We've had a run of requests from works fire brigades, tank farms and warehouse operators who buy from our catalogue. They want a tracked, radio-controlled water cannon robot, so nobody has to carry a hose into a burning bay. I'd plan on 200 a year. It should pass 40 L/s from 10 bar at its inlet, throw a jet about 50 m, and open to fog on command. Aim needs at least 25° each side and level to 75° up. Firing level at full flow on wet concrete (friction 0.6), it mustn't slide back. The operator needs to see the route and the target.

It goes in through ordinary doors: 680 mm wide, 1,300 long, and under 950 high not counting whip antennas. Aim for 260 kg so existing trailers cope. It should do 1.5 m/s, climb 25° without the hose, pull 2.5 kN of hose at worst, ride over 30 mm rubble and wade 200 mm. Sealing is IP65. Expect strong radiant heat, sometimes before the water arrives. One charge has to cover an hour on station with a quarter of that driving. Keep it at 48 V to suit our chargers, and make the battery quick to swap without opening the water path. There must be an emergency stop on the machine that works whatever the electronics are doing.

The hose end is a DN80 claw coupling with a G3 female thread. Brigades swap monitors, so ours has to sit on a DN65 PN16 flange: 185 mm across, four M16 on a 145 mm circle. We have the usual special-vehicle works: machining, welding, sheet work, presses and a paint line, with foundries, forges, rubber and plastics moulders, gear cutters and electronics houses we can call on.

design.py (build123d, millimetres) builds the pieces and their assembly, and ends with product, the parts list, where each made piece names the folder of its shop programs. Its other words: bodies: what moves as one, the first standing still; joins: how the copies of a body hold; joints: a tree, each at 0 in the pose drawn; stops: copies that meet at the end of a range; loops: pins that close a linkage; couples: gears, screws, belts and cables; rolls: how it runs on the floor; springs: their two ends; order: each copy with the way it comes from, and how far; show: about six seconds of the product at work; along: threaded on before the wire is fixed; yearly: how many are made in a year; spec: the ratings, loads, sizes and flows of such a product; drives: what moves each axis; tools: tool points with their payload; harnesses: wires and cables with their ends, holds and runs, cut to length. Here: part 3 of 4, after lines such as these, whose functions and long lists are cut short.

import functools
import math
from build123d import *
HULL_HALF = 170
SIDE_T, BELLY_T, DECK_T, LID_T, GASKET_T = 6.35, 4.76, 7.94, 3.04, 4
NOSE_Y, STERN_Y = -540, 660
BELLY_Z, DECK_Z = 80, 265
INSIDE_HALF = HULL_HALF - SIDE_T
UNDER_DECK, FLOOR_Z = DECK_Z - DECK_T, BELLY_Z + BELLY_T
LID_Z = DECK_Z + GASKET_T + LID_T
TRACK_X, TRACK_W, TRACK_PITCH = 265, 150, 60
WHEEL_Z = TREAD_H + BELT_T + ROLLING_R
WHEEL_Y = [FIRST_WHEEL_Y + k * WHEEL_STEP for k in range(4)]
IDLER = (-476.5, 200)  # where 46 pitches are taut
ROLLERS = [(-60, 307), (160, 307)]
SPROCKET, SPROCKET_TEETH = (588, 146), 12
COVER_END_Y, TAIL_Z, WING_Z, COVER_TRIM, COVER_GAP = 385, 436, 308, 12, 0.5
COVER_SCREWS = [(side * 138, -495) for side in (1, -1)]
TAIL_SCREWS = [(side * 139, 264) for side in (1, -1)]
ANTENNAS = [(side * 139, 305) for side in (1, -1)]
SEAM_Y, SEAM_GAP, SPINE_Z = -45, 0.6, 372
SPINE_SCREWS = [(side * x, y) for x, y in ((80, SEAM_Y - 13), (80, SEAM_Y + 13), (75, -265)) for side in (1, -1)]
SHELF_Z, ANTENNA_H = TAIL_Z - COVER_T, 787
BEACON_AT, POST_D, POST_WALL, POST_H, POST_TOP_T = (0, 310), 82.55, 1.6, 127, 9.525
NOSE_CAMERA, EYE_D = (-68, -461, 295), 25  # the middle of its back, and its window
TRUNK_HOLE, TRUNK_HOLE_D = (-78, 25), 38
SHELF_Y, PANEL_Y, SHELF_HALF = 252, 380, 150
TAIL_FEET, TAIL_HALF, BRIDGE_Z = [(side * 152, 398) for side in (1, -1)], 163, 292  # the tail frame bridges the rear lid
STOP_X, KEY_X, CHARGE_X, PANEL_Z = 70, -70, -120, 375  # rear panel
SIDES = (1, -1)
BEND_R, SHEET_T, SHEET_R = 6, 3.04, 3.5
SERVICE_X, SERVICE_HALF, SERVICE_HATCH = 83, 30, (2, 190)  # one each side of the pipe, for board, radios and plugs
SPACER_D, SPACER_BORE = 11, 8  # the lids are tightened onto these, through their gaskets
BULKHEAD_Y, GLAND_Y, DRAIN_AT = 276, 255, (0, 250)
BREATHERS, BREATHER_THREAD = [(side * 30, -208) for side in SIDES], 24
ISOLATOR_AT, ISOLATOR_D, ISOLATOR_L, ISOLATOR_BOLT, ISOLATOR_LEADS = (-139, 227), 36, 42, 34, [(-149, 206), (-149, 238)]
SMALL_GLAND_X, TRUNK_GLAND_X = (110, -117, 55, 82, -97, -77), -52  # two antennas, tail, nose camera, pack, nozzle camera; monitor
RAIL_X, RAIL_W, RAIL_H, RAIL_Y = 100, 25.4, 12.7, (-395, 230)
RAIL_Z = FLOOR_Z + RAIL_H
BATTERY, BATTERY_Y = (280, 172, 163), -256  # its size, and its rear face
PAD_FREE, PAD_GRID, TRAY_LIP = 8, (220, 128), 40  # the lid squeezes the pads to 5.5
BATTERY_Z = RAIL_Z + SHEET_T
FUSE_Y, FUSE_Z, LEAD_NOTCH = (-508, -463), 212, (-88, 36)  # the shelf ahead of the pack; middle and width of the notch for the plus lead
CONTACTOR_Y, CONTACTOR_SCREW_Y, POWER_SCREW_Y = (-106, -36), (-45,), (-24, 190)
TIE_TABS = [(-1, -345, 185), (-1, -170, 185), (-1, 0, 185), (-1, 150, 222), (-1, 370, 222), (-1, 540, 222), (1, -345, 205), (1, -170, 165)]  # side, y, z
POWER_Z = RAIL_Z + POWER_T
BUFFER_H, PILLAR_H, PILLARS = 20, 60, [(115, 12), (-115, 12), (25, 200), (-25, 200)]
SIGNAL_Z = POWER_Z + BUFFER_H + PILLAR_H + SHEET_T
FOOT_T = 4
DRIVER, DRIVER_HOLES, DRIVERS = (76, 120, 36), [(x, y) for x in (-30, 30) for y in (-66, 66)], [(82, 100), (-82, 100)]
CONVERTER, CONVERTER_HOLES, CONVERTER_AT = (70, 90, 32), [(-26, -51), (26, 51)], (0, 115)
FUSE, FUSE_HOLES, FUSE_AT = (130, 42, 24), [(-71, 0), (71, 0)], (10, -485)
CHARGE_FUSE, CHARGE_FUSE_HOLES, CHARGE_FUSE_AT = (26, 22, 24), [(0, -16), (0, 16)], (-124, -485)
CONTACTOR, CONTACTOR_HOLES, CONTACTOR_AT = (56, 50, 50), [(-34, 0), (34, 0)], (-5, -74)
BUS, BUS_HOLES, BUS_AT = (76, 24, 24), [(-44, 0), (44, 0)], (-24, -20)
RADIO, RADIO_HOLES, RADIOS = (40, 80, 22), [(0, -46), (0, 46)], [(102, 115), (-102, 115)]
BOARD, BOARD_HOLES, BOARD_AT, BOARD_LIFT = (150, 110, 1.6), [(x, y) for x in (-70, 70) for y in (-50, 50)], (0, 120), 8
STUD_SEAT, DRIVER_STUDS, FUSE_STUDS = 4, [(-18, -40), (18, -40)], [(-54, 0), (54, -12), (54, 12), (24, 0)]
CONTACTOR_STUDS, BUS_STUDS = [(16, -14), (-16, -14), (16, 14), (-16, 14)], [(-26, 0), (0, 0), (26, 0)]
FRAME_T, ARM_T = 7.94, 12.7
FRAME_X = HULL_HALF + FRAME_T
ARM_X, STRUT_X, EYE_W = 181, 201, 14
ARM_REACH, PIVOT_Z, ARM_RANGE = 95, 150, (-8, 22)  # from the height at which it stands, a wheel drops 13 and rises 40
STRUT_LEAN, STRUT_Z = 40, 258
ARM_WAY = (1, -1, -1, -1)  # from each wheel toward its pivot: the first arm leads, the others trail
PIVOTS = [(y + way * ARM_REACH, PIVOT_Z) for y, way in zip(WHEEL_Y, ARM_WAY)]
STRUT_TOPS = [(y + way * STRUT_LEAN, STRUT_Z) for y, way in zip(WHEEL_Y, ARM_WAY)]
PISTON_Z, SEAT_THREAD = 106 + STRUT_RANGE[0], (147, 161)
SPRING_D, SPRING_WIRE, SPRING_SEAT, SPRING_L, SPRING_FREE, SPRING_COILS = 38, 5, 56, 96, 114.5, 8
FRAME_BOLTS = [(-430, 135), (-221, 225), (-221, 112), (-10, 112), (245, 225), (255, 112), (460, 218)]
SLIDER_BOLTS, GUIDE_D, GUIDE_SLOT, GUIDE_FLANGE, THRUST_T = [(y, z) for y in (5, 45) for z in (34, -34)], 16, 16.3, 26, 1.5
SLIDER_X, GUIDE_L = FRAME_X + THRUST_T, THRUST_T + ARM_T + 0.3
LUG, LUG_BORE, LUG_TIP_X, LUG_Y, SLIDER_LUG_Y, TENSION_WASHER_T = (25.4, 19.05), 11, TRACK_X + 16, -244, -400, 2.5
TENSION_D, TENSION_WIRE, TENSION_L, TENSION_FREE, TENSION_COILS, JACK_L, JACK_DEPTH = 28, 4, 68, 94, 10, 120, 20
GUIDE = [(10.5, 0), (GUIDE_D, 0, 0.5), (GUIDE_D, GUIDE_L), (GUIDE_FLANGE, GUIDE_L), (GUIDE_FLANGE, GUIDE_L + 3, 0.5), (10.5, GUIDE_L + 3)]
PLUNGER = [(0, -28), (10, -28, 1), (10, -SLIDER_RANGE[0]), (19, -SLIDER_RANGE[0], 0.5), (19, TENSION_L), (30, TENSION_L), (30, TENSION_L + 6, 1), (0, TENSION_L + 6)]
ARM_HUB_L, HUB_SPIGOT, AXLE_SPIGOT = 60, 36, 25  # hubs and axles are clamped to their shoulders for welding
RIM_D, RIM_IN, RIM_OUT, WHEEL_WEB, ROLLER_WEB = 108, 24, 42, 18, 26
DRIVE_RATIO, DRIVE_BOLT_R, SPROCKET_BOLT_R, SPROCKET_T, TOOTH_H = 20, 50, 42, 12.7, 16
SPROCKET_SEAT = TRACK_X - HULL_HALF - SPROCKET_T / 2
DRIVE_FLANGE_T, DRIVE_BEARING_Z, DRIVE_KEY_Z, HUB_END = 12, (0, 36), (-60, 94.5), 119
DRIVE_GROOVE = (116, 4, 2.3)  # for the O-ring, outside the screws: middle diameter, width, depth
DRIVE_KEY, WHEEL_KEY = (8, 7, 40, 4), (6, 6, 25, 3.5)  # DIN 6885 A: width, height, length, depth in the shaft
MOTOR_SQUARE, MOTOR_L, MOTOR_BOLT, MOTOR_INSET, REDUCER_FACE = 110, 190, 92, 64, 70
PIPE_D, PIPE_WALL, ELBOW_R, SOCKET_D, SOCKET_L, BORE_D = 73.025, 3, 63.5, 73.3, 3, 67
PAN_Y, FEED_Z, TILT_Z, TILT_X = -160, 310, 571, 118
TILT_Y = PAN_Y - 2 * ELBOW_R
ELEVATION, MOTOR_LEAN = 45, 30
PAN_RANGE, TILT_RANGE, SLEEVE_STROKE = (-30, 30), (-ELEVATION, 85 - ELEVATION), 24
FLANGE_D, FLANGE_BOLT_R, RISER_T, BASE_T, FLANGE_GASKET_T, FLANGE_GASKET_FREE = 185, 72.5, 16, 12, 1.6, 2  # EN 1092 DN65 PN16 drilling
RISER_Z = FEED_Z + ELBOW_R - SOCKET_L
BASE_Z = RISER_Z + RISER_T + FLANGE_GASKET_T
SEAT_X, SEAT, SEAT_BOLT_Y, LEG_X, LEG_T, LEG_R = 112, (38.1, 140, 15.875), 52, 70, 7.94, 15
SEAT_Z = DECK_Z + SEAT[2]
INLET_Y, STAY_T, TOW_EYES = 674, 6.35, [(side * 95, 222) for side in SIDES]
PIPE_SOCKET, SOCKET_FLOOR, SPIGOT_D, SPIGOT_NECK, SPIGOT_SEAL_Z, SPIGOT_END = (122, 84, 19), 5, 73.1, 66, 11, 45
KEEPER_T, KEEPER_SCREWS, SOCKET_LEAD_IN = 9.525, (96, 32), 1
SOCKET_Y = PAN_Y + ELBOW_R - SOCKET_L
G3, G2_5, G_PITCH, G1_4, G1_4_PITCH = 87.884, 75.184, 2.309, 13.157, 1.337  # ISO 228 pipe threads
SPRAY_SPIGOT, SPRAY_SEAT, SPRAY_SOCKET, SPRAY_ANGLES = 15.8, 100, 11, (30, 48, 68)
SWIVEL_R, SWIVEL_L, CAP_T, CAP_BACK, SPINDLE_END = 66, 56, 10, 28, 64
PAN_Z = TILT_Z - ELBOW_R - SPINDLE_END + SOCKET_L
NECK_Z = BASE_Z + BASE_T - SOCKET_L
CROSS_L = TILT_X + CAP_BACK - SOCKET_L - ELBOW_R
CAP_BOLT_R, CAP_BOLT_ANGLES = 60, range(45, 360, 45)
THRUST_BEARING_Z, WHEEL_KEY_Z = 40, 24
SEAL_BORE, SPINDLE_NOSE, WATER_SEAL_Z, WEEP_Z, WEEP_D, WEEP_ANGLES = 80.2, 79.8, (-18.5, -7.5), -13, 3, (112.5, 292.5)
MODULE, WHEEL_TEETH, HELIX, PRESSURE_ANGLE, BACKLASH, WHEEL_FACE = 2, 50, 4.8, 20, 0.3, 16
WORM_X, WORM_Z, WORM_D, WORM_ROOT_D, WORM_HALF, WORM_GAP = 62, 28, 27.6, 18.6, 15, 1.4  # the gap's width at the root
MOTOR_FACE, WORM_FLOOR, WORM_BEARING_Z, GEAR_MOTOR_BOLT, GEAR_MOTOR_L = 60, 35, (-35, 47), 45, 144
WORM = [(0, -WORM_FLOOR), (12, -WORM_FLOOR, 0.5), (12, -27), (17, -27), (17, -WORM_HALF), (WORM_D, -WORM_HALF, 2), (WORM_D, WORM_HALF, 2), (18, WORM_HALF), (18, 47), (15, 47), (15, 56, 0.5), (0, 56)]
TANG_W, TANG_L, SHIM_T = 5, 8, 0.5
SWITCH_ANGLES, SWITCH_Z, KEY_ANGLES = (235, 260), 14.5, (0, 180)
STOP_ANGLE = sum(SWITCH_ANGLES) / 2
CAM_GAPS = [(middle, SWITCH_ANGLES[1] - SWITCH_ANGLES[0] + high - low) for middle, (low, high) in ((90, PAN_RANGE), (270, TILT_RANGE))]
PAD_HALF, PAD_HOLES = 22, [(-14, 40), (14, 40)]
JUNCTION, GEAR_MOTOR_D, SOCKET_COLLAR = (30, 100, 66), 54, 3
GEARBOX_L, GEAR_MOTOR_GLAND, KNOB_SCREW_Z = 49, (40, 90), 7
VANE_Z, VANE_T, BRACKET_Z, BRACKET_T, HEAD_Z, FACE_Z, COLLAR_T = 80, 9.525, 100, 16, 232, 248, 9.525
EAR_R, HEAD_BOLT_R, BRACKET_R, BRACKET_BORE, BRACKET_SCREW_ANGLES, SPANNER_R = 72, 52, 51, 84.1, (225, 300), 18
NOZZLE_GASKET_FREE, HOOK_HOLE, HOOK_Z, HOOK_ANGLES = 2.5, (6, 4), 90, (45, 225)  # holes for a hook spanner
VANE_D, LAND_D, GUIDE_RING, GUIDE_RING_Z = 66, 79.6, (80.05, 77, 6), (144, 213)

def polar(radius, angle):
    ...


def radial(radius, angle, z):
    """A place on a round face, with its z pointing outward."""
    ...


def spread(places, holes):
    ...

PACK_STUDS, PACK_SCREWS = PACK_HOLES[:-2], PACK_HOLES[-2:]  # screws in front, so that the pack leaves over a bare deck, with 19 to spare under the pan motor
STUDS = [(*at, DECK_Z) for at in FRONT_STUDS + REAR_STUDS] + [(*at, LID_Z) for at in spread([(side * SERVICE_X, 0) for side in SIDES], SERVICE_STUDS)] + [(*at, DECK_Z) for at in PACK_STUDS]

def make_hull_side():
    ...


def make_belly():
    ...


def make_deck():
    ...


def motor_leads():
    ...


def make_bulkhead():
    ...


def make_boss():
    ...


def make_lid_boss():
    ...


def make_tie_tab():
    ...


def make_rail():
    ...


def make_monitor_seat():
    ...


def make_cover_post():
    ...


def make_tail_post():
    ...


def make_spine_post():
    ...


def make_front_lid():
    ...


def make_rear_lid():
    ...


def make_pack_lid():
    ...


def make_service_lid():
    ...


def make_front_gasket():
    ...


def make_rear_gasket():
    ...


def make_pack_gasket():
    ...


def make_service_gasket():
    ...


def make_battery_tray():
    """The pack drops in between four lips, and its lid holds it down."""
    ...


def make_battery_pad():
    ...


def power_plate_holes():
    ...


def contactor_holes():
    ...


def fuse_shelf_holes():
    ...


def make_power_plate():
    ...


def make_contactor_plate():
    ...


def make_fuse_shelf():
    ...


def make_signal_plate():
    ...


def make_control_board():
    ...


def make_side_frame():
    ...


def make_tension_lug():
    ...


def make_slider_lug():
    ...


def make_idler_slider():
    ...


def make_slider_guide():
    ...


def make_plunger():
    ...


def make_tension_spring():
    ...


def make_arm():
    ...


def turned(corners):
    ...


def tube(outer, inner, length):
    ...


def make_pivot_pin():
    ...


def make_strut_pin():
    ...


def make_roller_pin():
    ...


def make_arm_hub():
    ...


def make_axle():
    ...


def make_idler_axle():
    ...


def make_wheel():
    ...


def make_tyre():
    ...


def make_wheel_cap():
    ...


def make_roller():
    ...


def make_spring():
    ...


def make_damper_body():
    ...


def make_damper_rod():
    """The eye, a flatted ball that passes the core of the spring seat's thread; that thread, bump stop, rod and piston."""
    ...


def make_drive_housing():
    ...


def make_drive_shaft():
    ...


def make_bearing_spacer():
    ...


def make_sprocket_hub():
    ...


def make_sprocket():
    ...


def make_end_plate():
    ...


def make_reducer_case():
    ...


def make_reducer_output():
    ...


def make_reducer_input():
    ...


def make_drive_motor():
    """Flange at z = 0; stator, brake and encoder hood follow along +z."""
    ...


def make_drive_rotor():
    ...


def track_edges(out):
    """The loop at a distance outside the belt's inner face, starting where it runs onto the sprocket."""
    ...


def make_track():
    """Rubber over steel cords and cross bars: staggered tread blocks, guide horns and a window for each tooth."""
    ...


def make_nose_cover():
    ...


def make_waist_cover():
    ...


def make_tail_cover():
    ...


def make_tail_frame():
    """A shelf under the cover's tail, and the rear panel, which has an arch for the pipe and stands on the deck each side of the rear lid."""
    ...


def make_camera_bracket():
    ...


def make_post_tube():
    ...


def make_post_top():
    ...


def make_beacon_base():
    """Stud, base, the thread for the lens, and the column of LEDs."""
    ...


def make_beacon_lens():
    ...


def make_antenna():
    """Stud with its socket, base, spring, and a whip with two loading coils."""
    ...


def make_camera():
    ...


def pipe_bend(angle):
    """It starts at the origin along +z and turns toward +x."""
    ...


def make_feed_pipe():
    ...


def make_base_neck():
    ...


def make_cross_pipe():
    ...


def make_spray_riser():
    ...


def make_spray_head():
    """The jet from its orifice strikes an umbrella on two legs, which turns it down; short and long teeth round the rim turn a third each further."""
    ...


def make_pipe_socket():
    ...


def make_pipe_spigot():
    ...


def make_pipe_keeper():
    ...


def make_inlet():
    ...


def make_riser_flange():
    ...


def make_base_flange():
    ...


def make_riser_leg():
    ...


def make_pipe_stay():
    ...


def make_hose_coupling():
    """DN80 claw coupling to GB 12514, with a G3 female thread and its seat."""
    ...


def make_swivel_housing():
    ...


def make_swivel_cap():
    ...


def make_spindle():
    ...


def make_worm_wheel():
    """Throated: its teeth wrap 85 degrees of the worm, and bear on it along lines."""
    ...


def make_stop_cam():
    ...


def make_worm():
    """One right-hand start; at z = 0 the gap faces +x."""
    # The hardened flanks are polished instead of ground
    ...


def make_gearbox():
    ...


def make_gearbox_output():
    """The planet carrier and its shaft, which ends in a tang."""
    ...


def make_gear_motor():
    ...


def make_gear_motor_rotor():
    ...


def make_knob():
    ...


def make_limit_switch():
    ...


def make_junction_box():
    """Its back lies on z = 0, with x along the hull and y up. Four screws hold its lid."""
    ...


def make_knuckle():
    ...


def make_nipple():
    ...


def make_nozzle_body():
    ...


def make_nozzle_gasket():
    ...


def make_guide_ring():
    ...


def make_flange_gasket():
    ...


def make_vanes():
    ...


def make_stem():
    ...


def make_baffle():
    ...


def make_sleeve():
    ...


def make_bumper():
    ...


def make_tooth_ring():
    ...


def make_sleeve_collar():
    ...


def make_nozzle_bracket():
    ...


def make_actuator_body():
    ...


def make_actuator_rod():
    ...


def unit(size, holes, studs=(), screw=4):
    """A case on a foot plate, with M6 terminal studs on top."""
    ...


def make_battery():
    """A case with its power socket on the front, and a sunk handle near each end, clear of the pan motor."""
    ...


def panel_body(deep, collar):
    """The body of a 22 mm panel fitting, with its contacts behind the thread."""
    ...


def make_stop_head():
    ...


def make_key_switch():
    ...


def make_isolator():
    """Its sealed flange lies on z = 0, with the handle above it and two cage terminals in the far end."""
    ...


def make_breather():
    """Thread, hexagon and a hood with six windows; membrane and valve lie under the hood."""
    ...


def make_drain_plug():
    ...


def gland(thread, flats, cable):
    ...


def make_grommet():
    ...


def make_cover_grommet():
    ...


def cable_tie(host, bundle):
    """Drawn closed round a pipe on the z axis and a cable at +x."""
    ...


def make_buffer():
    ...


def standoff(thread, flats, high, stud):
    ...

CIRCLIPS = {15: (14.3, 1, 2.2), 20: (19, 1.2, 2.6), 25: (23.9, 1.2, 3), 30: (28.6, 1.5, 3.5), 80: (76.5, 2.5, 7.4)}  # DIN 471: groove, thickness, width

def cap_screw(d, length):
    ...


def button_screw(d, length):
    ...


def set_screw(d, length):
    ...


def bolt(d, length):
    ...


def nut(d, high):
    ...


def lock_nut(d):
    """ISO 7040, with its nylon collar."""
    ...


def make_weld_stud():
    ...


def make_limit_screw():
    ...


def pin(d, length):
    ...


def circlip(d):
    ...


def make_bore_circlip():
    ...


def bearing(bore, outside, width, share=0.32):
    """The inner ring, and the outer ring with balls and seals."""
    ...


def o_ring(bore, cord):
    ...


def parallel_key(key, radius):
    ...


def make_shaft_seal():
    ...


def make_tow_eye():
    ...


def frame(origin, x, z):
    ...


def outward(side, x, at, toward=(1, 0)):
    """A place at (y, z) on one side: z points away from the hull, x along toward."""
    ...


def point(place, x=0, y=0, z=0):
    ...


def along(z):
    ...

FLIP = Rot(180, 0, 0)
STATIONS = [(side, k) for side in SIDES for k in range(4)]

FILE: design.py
ARMS = [outward(side, ARM_X, PIVOTS[k], (WHEEL_Y[k] - PIVOTS[k][0], WHEEL_Z - PIVOT_Z)) for side, k in STATIONS]
STRUTS = [frame((side * STRUT_X, WHEEL_Y[k], WHEEL_Z), (1, 0, 0), (0, ARM_WAY[k] * STRUT_LEAN, STRUT_Z - WHEEL_Z)) for side, k in STATIONS]
STRUT_PINS = [outward(side, FRAME_X, STRUT_TOPS[k]) for side, k in STATIONS]
AXLES = [outward(side, ARM_X, (WHEEL_Y[k], WHEEL_Z)) for side, k in STATIONS]
WHEELS = [axle * along(TRACK_X - ARM_X) for axle in AXLES] + [outward(side, TRACK_X, IDLER) for side in SIDES]
RETURNS = [outward(side, TRACK_X, at) for side in SIDES for at in ROLLERS]
SLIDERS = [outward(side, SLIDER_X, IDLER) for side in SIDES]
GUIDES = [at * Pos(*hole, -THRUST_T) for at in SLIDERS for hole in SLIDER_BOLTS]
TENSION_Y = SLIDER_LUG_Y + LUG[0] / 2 + TENSION_WASHER_T
TENSIONERS = [frame((side * TRACK_X, TENSION_Y, IDLER[1]), (1, 0, 0), (0, 1, 0)) for side in SIDES]
FRAME_HOLES = [outward(side, FRAME_X, at) for side in SIDES for at in FRAME_BOLTS]
DRIVES = [outward(side, HULL_HALF, SPROCKET, (-1, 0)) for side in SIDES]
FIRST_TOOTH = track_edges(0)[0] @ 0 - Vector(SPROCKET)
SHAFTS = [outward(side, HULL_HALF, SPROCKET, (FIRST_TOOTH.X, FIRST_TOOTH.Y)) for side in SIDES]
MOTORS = [frame((side * (HULL_HALF - MOTOR_INSET), SPROCKET[0] - REDUCER_FACE, SPROCKET[1]), (1, 0, 0), (0, -1, 0)) for side in SIDES]
STERN = [frame((x, STERN_Y, z), (0, 0, 1), (0, 1, 0)) for x, z in TOW_EYES]
PANEL = [frame((x, PANEL_Y, PANEL_Z), (1, 0, 0), (0, 1, 0)) for x in (STOP_X, KEY_X, CHARGE_X)]
FEED = frame((0, 0, FEED_Z), (0, 0, 1), (0, 1, 0))
PIPE_JOINT = frame((0, SOCKET_Y, FEED_Z), (1, 0, 0), (0, 1, 0))
ISOLATOR = frame((ISOLATOR_AT[0], STERN_Y, ISOLATOR_AT[1]), (0, 0, 1), (0, 1, 0))

EYE = frame(NOSE_CAMERA, (1, 0, 0), (0, -1, 0))
LEG_HOLES = [Pos(0, PAN_Y, SEAT_Z + LEG_T) * at for at in GridLocations(2 * SEAT_X, 2 * SEAT_BOLT_Y, 2, 2)]
PACK = Pos(0, BATTERY_Y - BATTERY[1] / 2, BATTERY_Z)
POST = Pos(*BEACON_AT, SHELF_Z)

PAN = Pos(0, PAN_Y, PAN_Z)
TILT = frame((TILT_X, TILT_Y, TILT_Z), (0, *polar(1, MOTOR_LEAN)), (-1, 0, 0))
SWIVELS = [PAN, TILT]
SPRAY = Pos(ELBOW_R + CROSS_L / 2, PAN_Y, TILT_Z + PIPE_D / 2)
NOZZLE = Pos(0, TILT_Y, TILT_Z) * Rot(90 - ELEVATION, 0, 0)
BOX = PAN * frame((-SWIVEL_R - 1, 0, WORM_Z), (0, -1, 0), (-1, 0, 0))
# Each spindle is welded in so that its own gap of the cam lies at the switches; each worm stands so that it meshes.
WHEEL_TURNS = [SWITCH_ANGLES[0] - high - middle + width / 2 for (_, high), (middle, width) in zip((PAN_RANGE, TILT_RANGE), CAM_GAPS)]
SPINDLES = [swivel * Rot(0, 0, turn) for swivel, turn in zip(SWIVELS, WHEEL_TURNS)]
WORM_AXES = [swivel * frame((WORM_X, 0, WORM_Z), (1, 0, 0), (0, -1, 0)) for swivel in SWIVELS]
WORMS = [axis * Rot(0, 0, 180 + turn * WHEEL_TEETH) for axis, turn in zip(WORM_AXES, WHEEL_TURNS)]
GEAR_MOTORS = [axis * along(MOTOR_FACE) for axis in WORM_AXES]
SWITCHES = [swivel * radial(SWIVEL_R, angle, SWITCH_Z) for swivel in SWIVELS for angle in SWITCH_ANGLES]
TIES = {  # place, what it goes round and its diameter, the cable's diameter
    "Trunk tie-1": (FEED * along(115) * Rot(0, 0, -68), "Feed pipe-1", PIPE_D, 10.1),
    "Camera tie-1": (FEED * along(102) * Rot(0, 0, 110), "Feed pipe-1", PIPE_D, 6),
    "Camera tie-2": (FEED * along(5) * Rot(0, 0, 55), "Feed pipe-1", PIPE_D, 6),
    "Camera tie-3": (FEED * along(135) * Rot(0, 0, -105), "Feed pipe-1", PIPE_D, 6),
    "Motor tie-1": (GEAR_MOTORS[1] * along(25) * Rot(0, 0, -90), "Tilt gearbox-1", GEAR_MOTOR_D, 9.5),
}

if __name__ == "__main__":
    made = functools.cache(lambda make, *sizes: make(*sizes))
    bearing_6002, bearing_6204, bearing_6207, bearing_61816 = bearing(15, 32, 9), bearing(20, 47, 14), bearing(35, 72, 17), bearing(80, 100, 10)
    bearing_7001, crossed_rollers = bearing(12, 28, 8), bearing(80, 96, 8, 0.45)
    pivot_bush = turned([(25, -20), (28, -20, 0.8), (28, 0), (35, 0), (35, 1.5), (25, 1.5)])
    assembly = Compound(children=[
        make_belly(),  # Belly-1
        *[Pos(x, 0, 0) * made(make_hull_side) for x in (INSIDE_HALF, -HULL_HALF)],  # Hull side
        along(UNDER_DECK) * make_deck(),  # Deck-1
        Pos(0, BULKHEAD_Y, 0) * make_bulkhead(),  # Bulkhead-1
        along(FUSE_Z - BELLY_T) * make_fuse_shelf(),  # Fuse shelf-1
        *[Pos(*at, UNDER_DECK) * made(make_lid_boss) for at in PACK_SCREWS],  # Lid boss
        *[frame((side * INSIDE_HALF, y, z), (-side, 0, 0), (0, 0, 1)) * made(make_tie_tab) for side, y, z in TIE_TABS],  # Tie tab
        *[at * along(INSIDE_HALF - FRAME_X) * made(make_boss) for at in FRAME_HOLES],  # Boss
        *[at * along(-BELLY_T) * made(make_boss) for at in STERN],  # Boss
        *[Pos(side * RAIL_X, 0, FLOOR_Z) * made(make_rail) for side in SIDES],  # Rail
        PACK * along(-SHEET_T) * make_battery_tray(),  # Battery tray-1
        *[Pos(side * SEAT_X, PAN_Y, DECK_Z) * made(make_monitor_seat) for side in SIDES],  # Monitor seat
        *[Pos(*at, LID_Z) * made(make_cover_post) for at in COVER_SCREWS],  # Cover post
        *[Pos(*at, LID_Z) * made(make_spine_post) for at in SPINE_SCREWS],  # Spine post
        *[Pos(*at, DECK_Z) * made(make_tail_post) for at in TAIL_SCREWS],  # Tail post
        Pos(*NOSE_CAMERA[:2], LID_Z) * make_camera_bracket(),  # Camera bracket-1
        along(DECK_Z) * make_front_gasket(),  # Front gasket-1
        along(DECK_Z) * make_rear_gasket(),  # Rear gasket-1
        along(DECK_Z) * make_pack_gasket(),  # Pack gasket-1
        along(LID_Z - LID_T) * make_front_lid(),  # Front lid-1
        along(LID_Z - LID_T) * make_rear_lid(),  # Rear lid-1
        along(LID_Z - LID_T) * make_pack_lid(),  # Pack lid-1
        *[Pos(side * SERVICE_X, 0, LID_Z) * made(make_service_gasket) for side in SIDES],  # Service gasket
        *[Pos(side * SERVICE_X, 0, LID_Z + GASKET_T) * made(make_service_lid) for side in SIDES],  # Service lid
        *[Pos(at) * made(make_weld_stud) for at in STUDS],  # Weld stud
        *[Pos(*at, DECK_Z) * made(make_weld_stud) for at in TAIL_FEET],  # Weld stud
        *[Pos(at) * made(tube, SPACER_D, SPACER_BORE, GASKET_T) for at in STUDS + [(*at, DECK_Z) for at in PACK_SCREWS]],  # Lid spacer
        *[Pos(at) * along(GASKET_T + LID_T) * Rot(0, 0, 30) * lock_nut(6) for at in STUDS],  # Lid nut
        *[Pos(*at, LID_Z) * cap_screw(6, 16) for at in PACK_SCREWS],  # Lid screw
        *[Pos(*at, DECK_Z) * made(make_breather) for at in BREATHERS],  # Breather
        Pos(*DRAIN_AT, BELLY_Z) * FLIP * make_drain_plug(),  # Drain plug-1

        *[Pos(x, 0, 0) * made(make_side_frame) for x in (HULL_HALF, -FRAME_X)],  # Side frame
        *[at * along(FRAME_X - ARM_X) * made(make_pivot_pin) for at in ARMS],  # Pivot pin
        *[at * made(make_strut_pin) for at in STRUT_PINS],  # Strut pin
        *[at * along(FRAME_X - TRACK_X) * made(make_roller_pin) for at in RETURNS],  # Roller pin
        *[outward(side, FRAME_X, (LUG_Y, IDLER[1])) * made(make_tension_lug) for side in SIDES],  # Tension lug
        *[at * made(tube, 20, 10.5, 2) for at in FRAME_HOLES],  # Frame washer
        *[at * along(2) * bolt(10, 25) for at in FRAME_HOLES],  # Frame bolt
        *[at * made(make_arm) for at in ARMS],  # Arm
        *[at * made(make_arm_hub) for at in ARMS],  # Arm hub
        *[at * end * pivot_bush for at in ARMS for end in (FLIP, along(ARM_HUB_L))],  # Pivot bush
        *[at * along(ARM_HUB_L + 1.7) * circlip(25) for at in ARMS],  # Pivot circlip
        *[at * made(make_axle) for at in AXLES],  # Axle
        *[at * made(make_damper_body) for at in STRUTS],  # Damper body
        *[at * made(make_damper_rod) for at in STRUTS],  # Damper rod
        *[at * along(SPRING_SEAT) * made(make_spring) for at in STRUTS],  # Spring
        *[at * along(SPRING_SEAT + SPRING_L) * made(tube, SPRING_D, 27, 5) for at in STRUTS],  # Spring seat
        *[at * along(30.25) * circlip(15) for at in STRUT_PINS],  # Upper eye circlip
        *[at * along(27.35) * circlip(30) for at in AXLES],  # Lower eye circlip
        *[at * made(make_idler_slider) for at in SLIDERS],  # Idler slider
        *[at * made(make_idler_axle) for at in SLIDERS],  # Idler axle
        *[outward(side, SLIDER_X + ARM_T, (SLIDER_LUG_Y, IDLER[1])) * made(make_slider_lug) for side in SIDES],  # Slider lug
        *[at * made(tube, GUIDE_FLANGE, GUIDE_D + 0.2, THRUST_T) for at in GUIDES],  # Slider washer
        *[at * made(make_slider_guide) for at in GUIDES],  # Slider guide
        *[at * along(GUIDE[-1][1]) * bolt(10, 25) for at in GUIDES],  # Slider bolt
        *[at * along(-TENSION_WASHER_T) * made(tube, 30, 10.5, TENSION_WASHER_T) for at in TENSIONERS],  # Tension washer
        *[at * made(make_tension_spring) for at in TENSIONERS],  # Tension spring
        *[at * made(make_plunger) for at in TENSIONERS],  # Plunger
        *[at * along(PLUNGER[-1][1] - JACK_DEPTH + JACK_L) * bolt(12, JACK_L) for at in TENSIONERS],  # Jack screw
        *[at * along(LUG_Y + LUG[0] / 2 - TENSION_Y) * nut(12, 6) for at in TENSIONERS],  # Jack nut
        *[at * made(make_wheel) for at in WHEELS],  # Wheel
        *[at * end * made(make_tyre) for at in WHEELS for end in (FLIP, along(0))],  # Tyre
        *[at * along(z) * bearing_6204[0] for at in WHEELS for z in (-WHEEL_WEB - 14, WHEEL_WEB)],  # Wheel bearing inner
        *[at * along(z) * bearing_6204[1] for at in WHEELS for z in (-WHEEL_WEB - 14, WHEEL_WEB)],  # Wheel bearing outer
        *[at * along(WHEEL_WEB + 14.1) * circlip(20) for at in WHEELS],  # Wheel circlip
        *[at * along(RIM_OUT) * made(make_wheel_cap) for at in WHEELS],  # Wheel cap
        *[at * made(make_roller) for at in RETURNS],  # Roller
        *[at * along(z) * bearing_6002[0] for at in RETURNS for z in (-ROLLER_WEB - 9, ROLLER_WEB)],  # Roller bearing inner
        *[at * along(z) * bearing_6002[1] for at in RETURNS for z in (-ROLLER_WEB - 9, ROLLER_WEB)],  # Roller bearing outer
        *[at * along(ROLLER_WEB + 9.15) * circlip(15) for at in RETURNS],  # Roller circlip
        *[Pos(side * TRACK_X, 0, 0) * made(make_track) for side in SIDES],  # Track

        *[at * made(make_reducer_case) for at in DRIVES],  # Reducer case
        *[at * made(make_reducer_output) for at in SHAFTS],  # Reducer output
        *[at * made(make_reducer_input) for at in MOTORS],  # Reducer input
        *[at * made(make_drive_motor) for at in MOTORS],  # Drive motor
        *[at * made(make_drive_rotor) for at in MOTORS],  # Drive rotor
        *[at * hole * along(12) * cap_screw(8, 25) for at in MOTORS for hole in GridLocations(MOTOR_BOLT, MOTOR_BOLT, 2, 2)],  # Drive motor screw
        *[at * made(make_drive_housing) for at in DRIVES],  # Drive housing
        *[at * along(DRIVE_GROOVE[2] / 2) * made(o_ring, 113, 3) for at in DRIVES],  # Housing seal
        *[at * hole * along(DRIVE_FLANGE_T) * cap_screw(8, 35) for at in DRIVES for hole in PolarLocations(DRIVE_BOLT_R, 6)],  # Housing screw
        *[at * made(make_drive_shaft) for at in SHAFTS],  # Drive shaft
        *[at * along(z) * bearing_6207[0] for at in DRIVES for z in DRIVE_BEARING_Z],  # Drive bearing inner
        *[at * along(z) * bearing_6207[1] for at in DRIVES for z in DRIVE_BEARING_Z],  # Drive bearing outer
        *[at * made(make_bearing_spacer) for at in DRIVES],  # Bearing spacer
        *[at * along(53.1) * made(make_bore_circlip) for at in DRIVES],  # Bore circlip
        *[at * along(58) * made(make_shaft_seal) for at in DRIVES],  # Shaft seal
        *[at * along(z) * made(parallel_key, DRIVE_KEY, 15) for at in SHAFTS for z in DRIVE_KEY_Z],  # Drive key
        *[at * made(make_sprocket_hub) for at in SHAFTS],  # Sprocket hub
        *[at * along(SPROCKET_SEAT) * made(make_sprocket) for at in SHAFTS],  # Sprocket
        *[at * hole * along(SPROCKET_SEAT + SPROCKET_T) * cap_screw(8, 25) for at in SHAFTS for hole in PolarLocations(SPROCKET_BOLT_R, 6)],  # Sprocket screw
        *[at * along(HUB_END) * made(make_end_plate) for at in SHAFTS],  # End plate
        *[at * along(HUB_END + SIDE_T) * bolt(10, 25) for at in SHAFTS],  # End bolt

        PACK * make_battery(),  # Battery-1
        *[PACK * at * along(BATTERY[2]) * made(make_battery_pad) for at in GridLocations(*PAD_GRID, 2, 2)],  # Battery pad
        along(RAIL_Z) * make_contactor_plate(),  # Contactor plate-1
        along(RAIL_Z) * make_power_plate(),  # Power plate-1
        *[Pos(side * RAIL_X, y, POWER_Z) * cap_screw(6, 16) for y in POWER_SCREW_Y + CONTACTOR_SCREW_Y for side in SIDES],  # Plate screw
        *[Pos(*at, POWER_Z) * unit(DRIVER, DRIVER_HOLES, DRIVER_STUDS) for at in DRIVERS],  # Traction driver
        Pos(*CONVERTER_AT, POWER_Z) * unit(CONVERTER, CONVERTER_HOLES),  # Converter-1
        Pos(*FUSE_AT, FUSE_Z) * unit(FUSE, FUSE_HOLES, FUSE_STUDS),  # Fuse block-1
        Pos(*CHARGE_FUSE_AT, FUSE_Z) * unit(CHARGE_FUSE, CHARGE_FUSE_HOLES),  # Charge fuse-1
        *[Pos(*at, FUSE_Z + FOOT_T) * cap_screw(4, 10) for at in fuse_shelf_holes()],  # Shelf screw
        ISOLATOR * make_isolator(),  # Isolator-1
        *[ISOLATOR * at * along(FOOT_T) * cap_screw(4, 10) for at in GridLocations(ISOLATOR_BOLT, ISOLATOR_BOLT, 2, 2)],  # Isolator screw
        Pos(*BUS_AT, POWER_Z) * unit(BUS, BUS_HOLES, BUS_STUDS),  # Minus bar-1
        Pos(*CONTACTOR_AT, POWER_Z) * unit(CONTACTOR, CONTACTOR_HOLES, CONTACTOR_STUDS),  # Contactor-1
        *[Pos(*at, POWER_Z + FOOT_T) * cap_screw(4, 10) for at in power_plate_holes() + contactor_holes()],  # Unit screw
        *[Pos(*at, POWER_Z) * made(make_buffer) for at in PILLARS],  # Buffer
        *[Pos(*at, POWER_Z + BUFFER_H) * made(standoff, 6, 10, PILLAR_H, 8) for at in PILLARS],  # Pillar
        along(SIGNAL_Z - SHEET_T) * make_signal_plate(),  # Signal plate-1
        *[Pos(*at, SIGNAL_Z) * button_screw(6, 12) for at in PILLARS],  # Pillar screw
        Pos(*RADIOS[0], SIGNAL_Z) * unit(RADIO, RADIO_HOLES, screw=3),  # Data radio-1
        Pos(*RADIOS[1], SIGNAL_Z) * unit(RADIO, RADIO_HOLES, screw=3),  # Video radio-1
        *[Pos(*at, SIGNAL_Z + FOOT_T) * cap_screw(3, 8) for at in spread(RADIOS, RADIO_HOLES)],  # Radio screw
        *[Pos(*at, SIGNAL_Z) * made(standoff, 3, 5.5, BOARD_LIFT, 6) for at in spread([BOARD_AT], BOARD_HOLES)],  # Board standoff
        Pos(*BOARD_AT, SIGNAL_Z + BOARD_LIFT) * make_control_board(),  # Control board-1
        *[Pos(*at, SIGNAL_Z + BOARD_LIFT + BOARD[2]) * cap_screw(3, 6) for at in spread([BOARD_AT], BOARD_HOLES)],  # Board screw
        *[frame((x, BULKHEAD_Y, z), (1, 0, 0), (0, 1, 0)) * made(make_grommet) for x, z in motor_leads() + ISOLATOR_LEADS],  # Grommet
        *[Pos(x, GLAND_Y, DECK_Z) * made(gland, 12, 14, 6.5) for x in SMALL_GLAND_X],  # Small gland
        Pos(TRUNK_GLAND_X, GLAND_Y, DECK_Z) * gland(20, 22, 10.5),  # Trunk gland-1

        frame((0, PAN_Y, FEED_Z + ELBOW_R), (0, 1, 0), (0, 0, -1)) * made(pipe_bend, 90),  # Feed elbow-1
        PIPE_JOINT * make_pipe_socket(),  # Pipe socket-1
        PIPE_JOINT * make_pipe_spigot(),  # Pipe spigot-1
        PIPE_JOINT * along(SPIGOT_SEAL_Z) * o_ring(68, 3),  # Pipe seal-1
        *[PIPE_JOINT * along(PIPE_SOCKET[2]) * Rot(0, 0, turn) * made(make_pipe_keeper) for turn in (0, 180)],  # Pipe keeper
        *[PIPE_JOINT * at * along(PIPE_SOCKET[2] + KEEPER_T) * cap_screw(8, 25) for at in GridLocations(*KEEPER_SCREWS, 2, 2)],  # Keeper screw
        FEED * along(SOCKET_Y + SPIGOT_END) * make_feed_pipe(),  # Feed pipe-1
        Pos(0, PAN_Y, RISER_Z) * make_riser_flange(),  # Riser flange-1
        *[Pos(0, PAN_Y, SEAT_Z) * Rot(0, 0, turn) * made(make_riser_leg) for turn in (0, 180)],  # Riser leg
        *[at * made(tube, 20, 10.5, 2) for at in LEG_HOLES],  # Leg washer
        *[at * along(2) * bolt(10, 25) for at in LEG_HOLES],  # Leg bolt
        Pos(0, STERN_Y, 0) * make_pipe_stay(),  # Pipe stay-1
        *[at * along(STAY_T) * made(make_tow_eye) for at in STERN],  # Tow eye
        FEED * along(INLET_Y) * make_inlet(),  # Inlet-1
        FEED * along(INLET_Y + 12) * make_hose_coupling(),  # Hose coupling-1
        make_tail_frame(),  # Tail frame-1
        *[Pos(*at, DECK_Z + SHEET_T) * lock_nut(6) for at in TAIL_FEET],  # Tail nut
        PANEL[0] * panel_body(47, 11),  # Stop button-1
        PANEL[0] * make_stop_head(),  # Stop button head-1
        PANEL[1] * make_key_switch(),  # Key switch-1
        PANEL[2] * panel_body(24, 16),  # Charging socket-1
        *[at * along(-SHEET_T - 6) * nut(22, 6) for at in PANEL],  # Panel nut
        *[at * made(make_camera) for at in (EYE, NOZZLE * Pos(-EAR_R, 0, BRACKET_Z + BRACKET_T))],  # Camera
        EYE * along(-SHEET_T - 8) * nut(16, 8),  # Camera nut-1
        make_nose_cover(),  # Nose cover-1
        make_waist_cover(),  # Waist cover-1
        make_tail_cover(),  # Tail cover-1
        Pos(*TRUNK_HOLE, SPINE_Z) * make_cover_grommet(),  # Cover grommet-1
        *[Pos(*at, z) * button_screw(5, 12) for places, z in ((COVER_SCREWS, WING_Z), (TAIL_SCREWS, TAIL_Z), (SPINE_SCREWS, SPINE_Z)) for at in places],  # Cover screw
        *[Pos(*at, SHELF_Z) * made(make_antenna) for at in ANTENNAS],  # Antenna
        *[Pos(*at, SHELF_Z - SHEET_T - 5) * nut(10, 5) for at in ANTENNAS],  # Antenna nut
        POST * make_post_tube(),  # Post tube-1
        POST * along(POST_H - POST_TOP_T) * make_post_top(),  # Post top-1
        POST * along(POST_H) * make_beacon_base(),  # Beacon base-1
        POST * along(POST_H) * make_beacon_lens(),  # Beacon lens-1

        *[Pos(0, PAN_Y, RISER_Z + 45) * at * FLIP * made(pin, 16, 45) for at in PolarLocations(FLANGE_BOLT_R, 4, 45)],  # Flange stud
        Pos(0, PAN_Y, RISER_Z + RISER_T) * make_flange_gasket(),  # Flange gasket-1
        Pos(0, PAN_Y, BASE_Z) * make_base_flange(),  # Base flange-1
        *[Pos(0, PAN_Y, BASE_Z + BASE_T) * at * nut(16, 14.8) for at in PolarLocations(FLANGE_BOLT_R, 4, 45)],  # Flange nut
        Pos(0, PAN_Y, NECK_Z) * make_base_neck(),  # Base neck-1
        *[at * made(make_swivel_cap) for at in SWIVELS],  # Swivel cap
        *[at * made(make_swivel_housing) for at in SWIVELS],  # Swivel housing
        *[PAN * Pos(*polar(CAP_BOLT_R, angle), -CAP_T) * FLIP * bolt(6, 20) for angle in CAP_BOLT_ANGLES],  # Pan cap bolt
        *[TILT * Pos(*polar(CAP_BOLT_R, angle), -CAP_T) * FLIP * cap_screw(6, 20) for angle in CAP_BOLT_ANGLES],  # Tilt cap screw
        *[at * made(make_spindle) for at in SPINDLES],  # Spindle
        *[at * along(z) * made(o_ring, 75, 3) for at in SPINDLES for z in WATER_SEAL_Z],  # Water seal
        *[at * along(52.85) * made(o_ring, 82.5, 2) for at in SPINDLES],  # Dust seal
        *[at * bearing_61816[0] for at in SWIVELS],  # Swivel bearing inner
        *[at * bearing_61816[1] for at in SWIVELS],  # Swivel bearing outer
        *[at * along(THRUST_BEARING_Z) * crossed_rollers[0] for at in SWIVELS],  # Thrust bearing inner
        *[at * along(THRUST_BEARING_Z) * crossed_rollers[1] for at in SWIVELS],  # Thrust bearing outer
        *[at * along(-2.5) * circlip(80) for at in SPINDLES],  # Spindle circlip
        *[at * Rot(0, 0, angle) * along(WHEEL_KEY_Z) * made(parallel_key, WHEEL_KEY, 40) for at in SPINDLES for angle in KEY_ANGLES],  # Wheel key
        *[at * made(make_worm_wheel) for at in SPINDLES],  # Worm wheel
        *[at * made(make_stop_cam) for at in SPINDLES],  # Stop cam
        *[at * radial(SWIVEL_R - 0.5, STOP_ANGLE, SWITCH_Z) * made(make_limit_screw) for at in SWIVELS],  # Limit screw
        *[at * made(make_limit_switch) for at in SWITCHES],  # Limit switch
        *[at * made(make_worm) for at in WORMS],  # Worm
        *[at * along(WORM_BEARING_Z[0]) * bearing_7001[0] for at in WORMS],  # Worm end bearing inner
        *[at * along(WORM_BEARING_Z[0]) * bearing_7001[1] for at in WORMS],  # Worm end bearing outer
        *[at * along(WORM_BEARING_Z[1]) * bearing_6002[0] for at in WORMS],  # Worm bearing inner
        *[at * along(WORM_BEARING_Z[1]) * bearing_6002[1] for at in WORMS],  # Worm bearing outer
        *[at * along(WORM[-1][1]) * made(tube, 31.8, 27, SHIM_T) for at in WORM_AXES],  # Worm shim
        GEAR_MOTORS[0] * made(make_gearbox),  # Pan gearbox-1
        GEAR_MOTORS[1] * made(make_gearbox),  # Tilt gearbox-1
        WORMS[0] * along(MOTOR_FACE) * made(make_gearbox_output),  # Pan carrier-1
        WORMS[1] * along(MOTOR_FACE) * made(make_gearbox_output),  # Tilt carrier-1
        GEAR_MOTORS[0] * along(30.2) * made(tube, 16, 8, 12.6),  # Pan sun-1
        GEAR_MOTORS[1] * along(30.2) * made(tube, 16, 8, 12.6),  # Tilt sun-1
        *[at * made(make_gear_motor) for at in GEAR_MOTORS],  # Monitor motor
        *[at * made(make_gear_motor_rotor) for at in GEAR_MOTORS],  # Monitor rotor
        *[at * hole * along(8) * cap_screw(5, 16) for at in GEAR_MOTORS for hole in GridLocations(GEAR_MOTOR_BOLT, GEAR_MOTOR_BOLT, 2, 2)],  # Gear motor screw
        *[at * along(GEAR_MOTOR_L + 1) * made(make_knob) for at in GEAR_MOTORS],  # Knob
        *[at * radial(12, 0, GEAR_MOTOR_L + 1 + KNOB_SCREW_Z) * set_screw(4, 8) for at in GEAR_MOTORS],  # Knob screw
        BOX * make_junction_box(),  # Junction box-1
        *[BOX * Pos(y, z - WORM_Z, JUNCTION[0] - 7.5) * cap_screw(5, 30) for y, z in PAD_HOLES],  # Box screw
        *[TILT * frame((-SWIVEL_R - 1, y, z), (0, 1, 0), (-1, 0, 0)) * button_screw(5, 6) for y, z in PAD_HOLES],  # Blanking screw
        Pos(0, PAN_Y, TILT_Z - ELBOW_R) * made(pipe_bend, 90),  # Pan elbow-1
        frame((ELBOW_R, PAN_Y, TILT_Z), (0, 1, 0), (1, 0, 0)) * make_cross_pipe(),  # Cross pipe-1
        frame((ELBOW_R + CROSS_L, PAN_Y, TILT_Z), (0, -1, 0), (1, 0, 0)) * pipe_bend(180),  # Return bend-1
        SPRAY * make_spray_riser(),  # Spray riser-1
        SPRAY * along(SPRAY_SEAT - SPRAY_SOCKET) * make_spray_head(),  # Spray head-1

        NOZZLE * make_knuckle(),  # Knuckle-1
        NOZZLE * make_nipple(),  # Nipple-1
        NOZZLE * along(VANE_Z - NOZZLE_GASKET_FREE) * make_nozzle_gasket(),  # Nozzle gasket-1

        NOZZLE * make_nozzle_body(),  # Nozzle body-1
        NOZZLE * along(VANE_Z) * make_vanes(),  # Vanes-1
        NOZZLE * make_stem(),  # Stem-1
        NOZZLE * along(VANE_Z) * FLIP * lock_nut(10),  # Stem nut-1
        NOZZLE * make_baffle(),  # Baffle-1
        NOZZLE * along(207) * made(o_ring, 75, 3),  # Water seal-5
        *[NOZZLE * along(z + 0.1) * made(make_guide_ring) for z in GUIDE_RING_Z],  # Guide ring
        NOZZLE * make_sleeve(),  # Sleeve-1
        NOZZLE * make_bumper(),  # Bumper-1
        NOZZLE * along(FACE_Z) * make_tooth_ring(),  # Tooth ring-1
        NOZZLE * along(HEAD_Z - COLLAR_T) * make_sleeve_collar(),  # Sleeve collar-1
        *[NOZZLE * at * along(FACE_Z + SHEET_T) * cap_screw(4, 25) for at in PolarLocations(HEAD_BOLT_R, 4, 45)],  # Head screw
        NOZZLE * along(BRACKET_Z) * make_nozzle_bracket(),  # Nozzle bracket-1
        *[NOZZLE * radial(50, angle, BRACKET_Z + BRACKET_T / 2) * set_screw(6, 8) for angle in BRACKET_SCREW_ANGLES],  # Bracket screw
        NOZZLE * Pos(0, EAR_R, BRACKET_Z) * make_actuator_body(),  # Actuator body-1
        NOZZLE * Pos(0, EAR_R, BRACKET_Z) * make_actuator_rod(),  # Actuator rod-1
        NOZZLE * Pos(0, EAR_R, HEAD_Z) * cap_screw(5, 20),  # Rod screw-1
        TIES["Trunk tie-1"][0] * cable_tie(*TIES["Trunk tie-1"][2:]),  # Trunk tie-1
        *[at * made(cable_tie, *sizes) for name, (at, _, *sizes) in TIES.items() if name.startswith("Camera")],  # Camera tie
        TIES["Motor tie-1"][0] * cable_tie(*TIES["Motor tie-1"][2:]),  # Motor tie-1
    ])


# ---------------------------------------------------------------- Pieces
S235, S355, C45, SS304, AL6061, AL5052 = "mild steel S235", "structural steel S355", "steel C45", "stainless steel 304", "aluminium 6061-T6", "aluminium 5052-H32"
GREY, YELLOW, BLACK, ANODISED = "#8d9899 paint", "#f0d018 paint", "#1c1d20 paint", "#202124 anodised"
MADE = [
    (S235, GREY, ["Belly", "Hull side", "Deck", "Bulkhead", "Fuse shelf", "Boss", "Lid boss", "Tie tab", "Rail", "Battery tray", "Monitor seat", "Cover post", "Spine post", "Tail post", "Camera bracket", "Front lid", "Rear lid", "Service lid", "Pack lid"]),
    (S235, YELLOW, ["Tail frame", "Post tube", "Post top"]),
    (S355, BLACK, ["Side frame", "Pivot pin", "Strut pin", "Roller pin", "Tension lug", "Arm", "Arm hub", "Axle", "Idler slider", "Slider lug"]),
    (S355, BLACK, ["Wheel", "Wheel cap"]),  # steel road wheels and idlers press the tracks onto a wet floor against a level jet
    ("phosphor bronze", "bronze", ["Slider guide"]),
    (S235, "zinc steel", ["End plate"]),
    (C45, "zinc steel", ["Drive housing", "Sprocket hub"]),
    (C45, "steel", ["Stop cam"]),
    (S235, "steel", ["Bearing spacer"]),
    ("alloy steel 42CrMo4", "steel", ["Drive shaft", "Worm"]),
    ("alloy steel 42CrMo4", BLACK, ["Idler axle"]),
    ("wear steel 450 HB", BLACK, ["Sprocket"]),
    ("spring steel", BLACK, ["Spring", "Tension spring"]),
    (SS304, "stainless steel", ["Feed pipe", "Pipe socket", "Pipe spigot", "Pipe keeper", "Plunger", "Riser leg", "Pipe stay", "Inlet", "Spindle", "Vanes", "Stem"]),
    (SS304, YELLOW, ["Riser flange", "Base flange", "Base neck", "Swivel cap", "Cross pipe"]),
    (SS304, BLACK, ["Knuckle", "Nipple", "Spray riser"]),
    (AL6061, YELLOW, ["Swivel housing"]),
    (AL6061, ANODISED, ["Roller", "Knob", "Nozzle body", "Sleeve", "Baffle", "Nozzle bracket"]),
    (AL6061, "#d8c878 anodised", ["Sleeve collar", "Tooth ring"]),
    (AL5052, "aluminium", ["Contactor plate", "Power plate", "Signal plate"]),
    ("steel DC01", YELLOW, ["Nose cover", "Waist cover", "Tail cover"]),
    ("rubber CR", "black rubber", ["Tyre", "Bumper"]),
    ("foam", "black foam", ["Battery pad"]),
    ("rubber EPDM", "black rubber", ["Flange gasket", "Nozzle gasket"]),
    ("foam", "black foam", ["Front gasket", "Rear gasket", "Service gasket", "Pack gasket"]),  # closed-cell silicone sponge, 0.1 MPa at a third
    ("FR4", "green", ["Control board"]),
]
STANDARD = {
    "ISO7380 M6x12": ["Pillar screw"], "ISO7380 M5x12": ["Cover screw"], "ISO7380 M5x6": ["Blanking screw"],
    "ISO4017 M10x25": ["Frame bolt", "End bolt", "Leg bolt", "Slider bolt"], "ISO4017 M12x120": ["Jack screw"], "ISO4017 M6x20": ["Pan cap bolt"],
    "ISO4762 M8x25": ["Drive motor screw", "Sprocket screw", "Keeper screw"], "ISO4762 M6x16": ["Plate screw", "Lid screw"], "ISO4762 M6x20": ["Tilt cap screw"],
    "ISO4762 M5x16": ["Gear motor screw"], "ISO4762 M5x20": ["Rod screw"], "ISO4762 M5x30": ["Box screw"], "ISO4762 M4x10": ["Unit screw", "Shelf screw"], "ISO4762 M4x25": ["Head screw"], "ISO4762 M3x8": ["Radio screw"], "ISO4762 M3x6": ["Board screw"],
    "ISO4026 M6x8": ["Bracket screw"], "ISO4026 M4x8": ["Knob screw"], "ISO7040 M6": ["Lid nut", "Tail nut"], "ISO7040 M10": ["Stem nut"],
    "ISO4032 M16": ["Flange nut"], "ISO4035 M10x1": ["Antenna nut"], "ISO4035 M12": ["Jack nut"], "ISO4035 M16x1.5": ["Camera nut"], "ISO7089 M10": ["Frame washer", "Leg washer"],
}
TRACTION_MOTOR = "brushless servo motor 110 mm, 48 V, 1.5 kW, 3000 rpm, 4.8 N m, 8.5 N m peak, with encoder and spring-applied brake of 16 N m, 24 V, 22 W"
REDUCER = "right-angle bevel-helical reducer 20:1, 30 mm hollow shaft, 200 N m"
GEAR_RATIOS = {"pan": 15, "tilt": 36}
GEAR_MOTOR = "DC motor 54 mm, 24 V, 70 W, 3000 rpm, IP67, with rear shaft"
DAMPER, ACTUATOR = "hydraulic damper 185 x 43 with spring seat and bump stop", "electric linear actuator 24 V, 400 N, 6 mm/s, stroke 24, IP67, with end switches"
BEACON, STOP, KEY = "LED flashing beacon 70 mm, red, 24 V, 5 W, IP66", "emergency stop button 22 mm, 40 mm head, twist release, 1 NC for 24 V 4 A DC-13, IP67", "panel key switch 22 mm, maintained, 1 NO, IP67"


def thread(male, d, pitch, start, end):
    return {"male": male, "d": d, "pitch": pitch, "from": start, "to": end}


def axial(male, d, pitch, start, end):
    return thread(male, d, pitch, [0, 0, start], [0, 0, end])


def bought(name, material, finish, grams, *threads, **more):
    return {"bought": name, "material": material, "finish": finish, "grams": grams, **({"threads": list(threads)} if threads else {}), **more}


def shaft_circlip(d, grams):
    groove, thick, _ = CIRCLIPS[d]
    return bought(f"shaft circlip DIN 471 {d} x {thick}", "spring steel", "blackened spring steel", grams, flexible=True)


pieces = {name: {"folder": name.lower().replace(" ", "_"), "material": material, "finish": finish} for material, finish, names in MADE for name in names}
pieces |= {name: {"bought": size, "finish": "stainless steel"} for size, names in STANDARD.items() for name in names}
pieces |= {f"{place} bearing {ring}": {"bought": f"BEARING {size}"} for place, size in (("Wheel", 6204), ("Roller", 6002)) for ring in ("inner", "outer")}
pieces |= {
    "Housing seal": {"bought": "ORING 113x3"}, "Water seal": {"bought": "ORING 75x3"}, "Pipe seal": {"bought": "ORING 68x3"}, "Dust seal": {"bought": "ORING 82.5x2"},
    "Drive bearing inner": bought("ball bearing 6207-2RS C3, 35 x 72 x 17", "bearing steel", "ground steel", 90),
    "Drive bearing outer": bought("ball bearing 6207-2RS C3, 35 x 72 x 17", "bearing steel", "ground steel", 200),
    "Worm bearing inner": bought("angular contact ball bearing 7002A, 15 x 32 x 9, 30 degrees", "bearing steel", "ground steel", 11),
    "Worm bearing outer": bought("angular contact ball bearing 7002A, 15 x 32 x 9, 30 degrees", "bearing steel", "ground steel", 20),
    "Worm end bearing inner": bought("angular contact ball bearing 7001A, 12 x 28 x 8, 30 degrees", "bearing steel", "ground steel", 8),
    "Worm end bearing outer": bought("angular contact ball bearing 7001A, 12 x 28 x 8, 30 degrees", "bearing steel", "ground steel", 14),
    "Worm shim": bought("bearing shim 27 x 31.8, 0.3 to 0.7 thick, chosen at assembly", "spring steel", "steel", 0.9),
    "Limit screw": bought("dog-point grub screw M10 x 16 to ISO 4028, hardness 45H, zinc flake", "alloy steel 42CrMo4", "zinc steel", 7.5, axial(True, 10, 1.5, -11, 0)),
    "Housing screw": bought("socket head sealing screw M8 x 35 with an O-ring under its head, stainless A2", SS304, "stainless steel", 20, axial(True, 8, 1.25, -35, 0)),
    "Weld stud": bought("weld stud M6 x 16, ISO 13918 PT, steel 4.8, copper plated", S235, "copper plated steel", 3, axial(True, 6, 1, 2, 16)),
    "Lid spacer": bought("compression limiter 8 x 11 x 4, stainless A2", SS304, "stainless steel", 1.4),
    "Isolator screw": bought("socket head sealing screw M4 x 10 with an O-ring under its head, stainless A2", SS304, "stainless steel", 2, axial(True, 4, 0.7, -10, 0)),
    "Breather": bought("battery enclosure vent M24 x 1.5 with O-ring, ePTFE membrane and relief at 5 kPa, IP68", "aluminium", "aluminium", 28, axial(True, BREATHER_THREAD, 1.5, -9, 0)),
    "Drain plug": bought("screw plug M12 x 1.5 with collar and captive seal, stainless A2", SS304, "stainless steel", 13, axial(True, 12, 1.5, -8, 0)),
    "Slider washer": bought("thrust washer 16 x 26 x 1.5, bronze with solid lubricant", "phosphor bronze", "bronze", 4.3),
    "Tension washer": bought("large washer 10.5 x 30 x 2.5 to ISO 7093, stainless A2", SS304, "stainless steel", 12),
    "Swivel bearing inner": bought("thin section bearing 80 x 100 x 10, radial, 15 kN", "bearing steel", "ground steel", 63),
    "Swivel bearing outer": bought("thin section bearing 80 x 100 x 10, radial, 15 kN", "bearing steel", "ground steel", 89),
    "Thrust bearing inner": bought("slim crossed roller bearing 80 x 96 x 8, full complement, 15 kN static", "bearing steel", "ground steel", 55),
    "Thrust bearing outer": bought("slim crossed roller bearing 80 x 96 x 8, full complement, 15 kN static", "bearing steel", "ground steel", 70),
    # The shop's hobber feeds along the axis only and cuts no throat, so the wheel is a gear maker's. At 120 N m its flanks bear 340 MPa (DIN 3996).
    "Worm wheel": bought("throated worm wheel DIN 3975, module 2, 50 teeth, one start, right hand, CuSn12, with finished bore 80 and keyways", "phosphor bronze", "bronze", 440),
    "Guide ring": bought("split piston guide ring 80 x 77 x 6, acetal", "acetal", "white plastic", 3.1, flexible=True),
    "Spray head": bought("deflector spray head G1/4 female, 16 L/min at 10 bar, with strainer", "brass", BLACK, 190, axial(False, G1_4, G1_4_PITCH, 0, SPRAY_SOCKET)),
    "Pivot circlip": shaft_circlip(25, 1.9), "Lower eye circlip": shaft_circlip(30, 3.3), "Upper eye circlip": shaft_circlip(15, 0.7),
    "Wheel circlip": shaft_circlip(20, 1.3), "Roller circlip": shaft_circlip(15, 0.7), "Spindle circlip": shaft_circlip(80, 27),
    "Bore circlip": bought("bore circlip DIN 472 72 x 2.5", "spring steel", "blackened spring steel", 18, flexible=True),
    "Pivot bush": bought("wrapped flanged plain bush 25 x 28 x 21.5, flange 35, to ISO 3547, bronze with a PTFE lining", "phosphor bronze", "bronze", 28),
    "Drive key": bought("round-ended key 8 x 7 x 40 to DIN 6885", C45, "bright steel", 17),
    "Wheel key": bought("round-ended key 6 x 6 x 25 to DIN 6885", C45, "bright steel", 6.7),
    "Shaft seal": bought("rotary shaft seal 35 x 72 x 10, type AS, FKM", "rubber", "black rubber", 45),
    "Damper body": bought(DAMPER, "steel", BLACK, 260), "Damper rod": bought(DAMPER, "steel", "chrome", 120, axial(True, 27, 1, *SEAT_THREAD)),
    "Spring seat": bought("threaded preload ring M27 x 1, 38 x 5", "steel", BLACK, 22, axial(False, 27, 1, 0, 5)),
    "Track": bought("rubber track 150 x 60 x 46, flame-retardant, with steel cords and cross bars", "rubber", "black rubber", 20400),
    "Drive motor": bought(TRACTION_MOTOR, "aluminium and steel", BLACK, 8000), "Drive rotor": bought(TRACTION_MOTOR, "steel", "steel", 215),
    "Reducer case": bought(REDUCER, "aluminium and steel", "aluminium", 6000,
                           *[thread(False, 8, 1.25, point(at, z=-SIDE_T), point(at, z=-SIDE_T - 20)) for at in PolarLocations(DRIVE_BOLT_R, 6)],
                           *[thread(False, 8, 1.25, *([x, at.position.X, at.position.Y - MOTOR_INSET] for x in (REDUCER_FACE, REDUCER_FACE - 16))) for at in GridLocations(MOTOR_BOLT, MOTOR_BOLT, 2, 2)]),
    "Reducer output": bought(REDUCER, "steel", "steel", 890), "Reducer input": bought(REDUCER, "steel", "steel", 200),
    "Battery": bought("lithium battery pack 48 V, 50 Ah, steel case, with BMS protection, thermistors, SB175 socket, key input and charge port", "steel", "dark blue paint", 19000),
    "Traction driver": bought("brushless servo driver 48 V, 35 A, 70 A peak, CAN, with safe torque off, a brake output fed from its own 24 V input, and braking resistor", "aluminium", ANODISED, 550),
    "Converter": bought("DC-DC converter 48 V to 24 V, 15 A", "aluminium", "aluminium", 350),
    "Fuse block": bought("fuse distribution block 58 V: a main fuse of 80 A, and behind it two of 40 A and one of 10 A", "PBT", "black plastic", 210),
    "Charge fuse": bought("fuse holder 58 V with a 7.5 A blade fuse and an ideal blocking diode", "PBT", "black plastic", 25),
    "Isolator": bought("battery isolator switch 60 V, 100 A, flange-mounted with its gasket, terminals for 35 mm2, IP68", "PBT", "red plastic", 120),
    "Minus bar": bought("insulated bus bar 150 A with three M6 studs", "PBT", "black plastic", 85),
    "Contactor": bought("two-pole DC contactor 48 V, 2 x 100 A, coil 24 V, with a precharge relay that drops with the coil", "PBT", "black plastic", 380),
    "Data radio": bought("radio modem 433 MHz, 12 V, 1 W", "aluminium", "aluminium", 110),
    "Video radio": bought("two-channel 720p video encoder and transmitter, 12 V, 6 W", "aluminium", "aluminium", 130),
    "Buffer": bought("rubber buffer mount 20 x 20 M6, stud 6 mm and tapped hole", "rubber and steel", "black rubber", 16, axial(True, 6, 1, -6, 0), axial(False, 6, 1, BUFFER_H, BUFFER_H - 9)),
    "Pillar": bought("male-female hexagon standoff M6 x 60 + 8, brass", "brass", "brass", 42, axial(True, 6, 1, -8, 0), axial(False, 6, 1, PILLAR_H, PILLAR_H - 12)),
    "Board standoff": bought("board spacer M3 x 8 with a 6 mm stud, brass", "brass", "brass", 1.8, axial(True, 3, 0.5, -6, 0), axial(False, 3, 0.5, BOARD_LIFT, BOARD_LIFT - 6)),
    "Grommet": bought("open rubber grommet, hole 20, bore 15, wall 3", "rubber", "black rubber", 2.2, flexible=True),
    "Cover grommet": bought("open silicone grommet, hole 38, bore 31, wall 2", "silicone", "black rubber", 5, flexible=True),
    "Small gland": bought("brass cable gland M12 x 1.5, cable 3 to 6.5 mm, IP68", "brass", "nickel", 14, axial(True, 12, 1.5, -7, 0)),
    "Trunk gland": bought("brass cable gland M20 x 1.5, cable 8 to 12 mm, IP68", "brass", "nickel", 34, axial(True, 20, 1.5, -7, 0)),
    "Feed elbow": bought("butt-weld elbow 90 degrees, 2.5 inch schedule 10, short radius", SS304, "stainless steel", 530),
    "Pan elbow": bought("butt-weld elbow 90 degrees, 2.5 inch schedule 10, short radius, for painting", SS304, YELLOW, 530),
    "Return bend": bought("butt-weld return 180 degrees, 2.5 inch schedule 10, short radius", SS304, YELLOW, 1060),
    "Hose coupling": bought("fire hose claw coupling DN80, G3 female, with its washer", "forged aluminium", "aluminium", 520, axial(False, G3, G_PITCH, 0, 20)),
    "Tow eye": bought("eye bolt DIN580 M10, 230 kg, stainless A2", SS304, "stainless steel", 110, axial(True, 10, 1.5, -17, 0)),
    "Flange stud": bought("stud DIN 976 M16 x 45, stainless A2", SS304, "stainless steel", 60, axial(True, 16, 2, 0, 45)),
    "Stop button": bought(STOP, "pa6", "black plastic", 42, axial(True, 22, 1.5, -14, -0.5)), "Stop button head": bought(STOP, "pa6", "red plastic", 14),
    "Key switch": bought(KEY, "pa6", "black plastic", 52, axial(True, 22, 1.5, -14, -0.5)),
    "Charging socket": bought("panel socket 22 mm, 2 pins, 60 V, 10 A, IP67, with cap", "pa6", "black plastic", 28, axial(True, 22, 1.5, -14, -0.5)),
    "Panel nut": bought("panel nut M22 x 1.5", "brass", "nickel", 12, axial(False, 22, 1.5, 0, 6)),
    "Camera": bought("bullet camera 30 mm, 720p, 12 V, 1.5 W, IP68", "aluminium", ANODISED, 90, axial(True, 16, 1.5, -16, 0)),
    "Antenna": bought("whip antenna 780 mm with spring base and SMA socket", "spring steel", BLACK, 130, axial(True, 10, 1, -12, 0)),
    "Beacon base": bought(BEACON, "PC", "black plastic", 110, axial(True, 20, 1.5, -12, 0), axial(True, 63, 1.5, 18, 25)),
    "Beacon lens": bought(BEACON, "PC", "#b5123a plastic", 42, axial(False, 63, 1.5, 18, 26)),
    "Limit switch": bought("inductive proximity switch M8 x 22, 12 V, NPN, normally closed, IP67, with its nut", "stainless steel", "nickel", 9, axial(True, 8, 1, -12.5, 0)),
    "Junction box": bought("junction box IP67 with M8, M12 and sealed BNC sockets and an M23 trunk socket", "aluminium", YELLOW, 320),
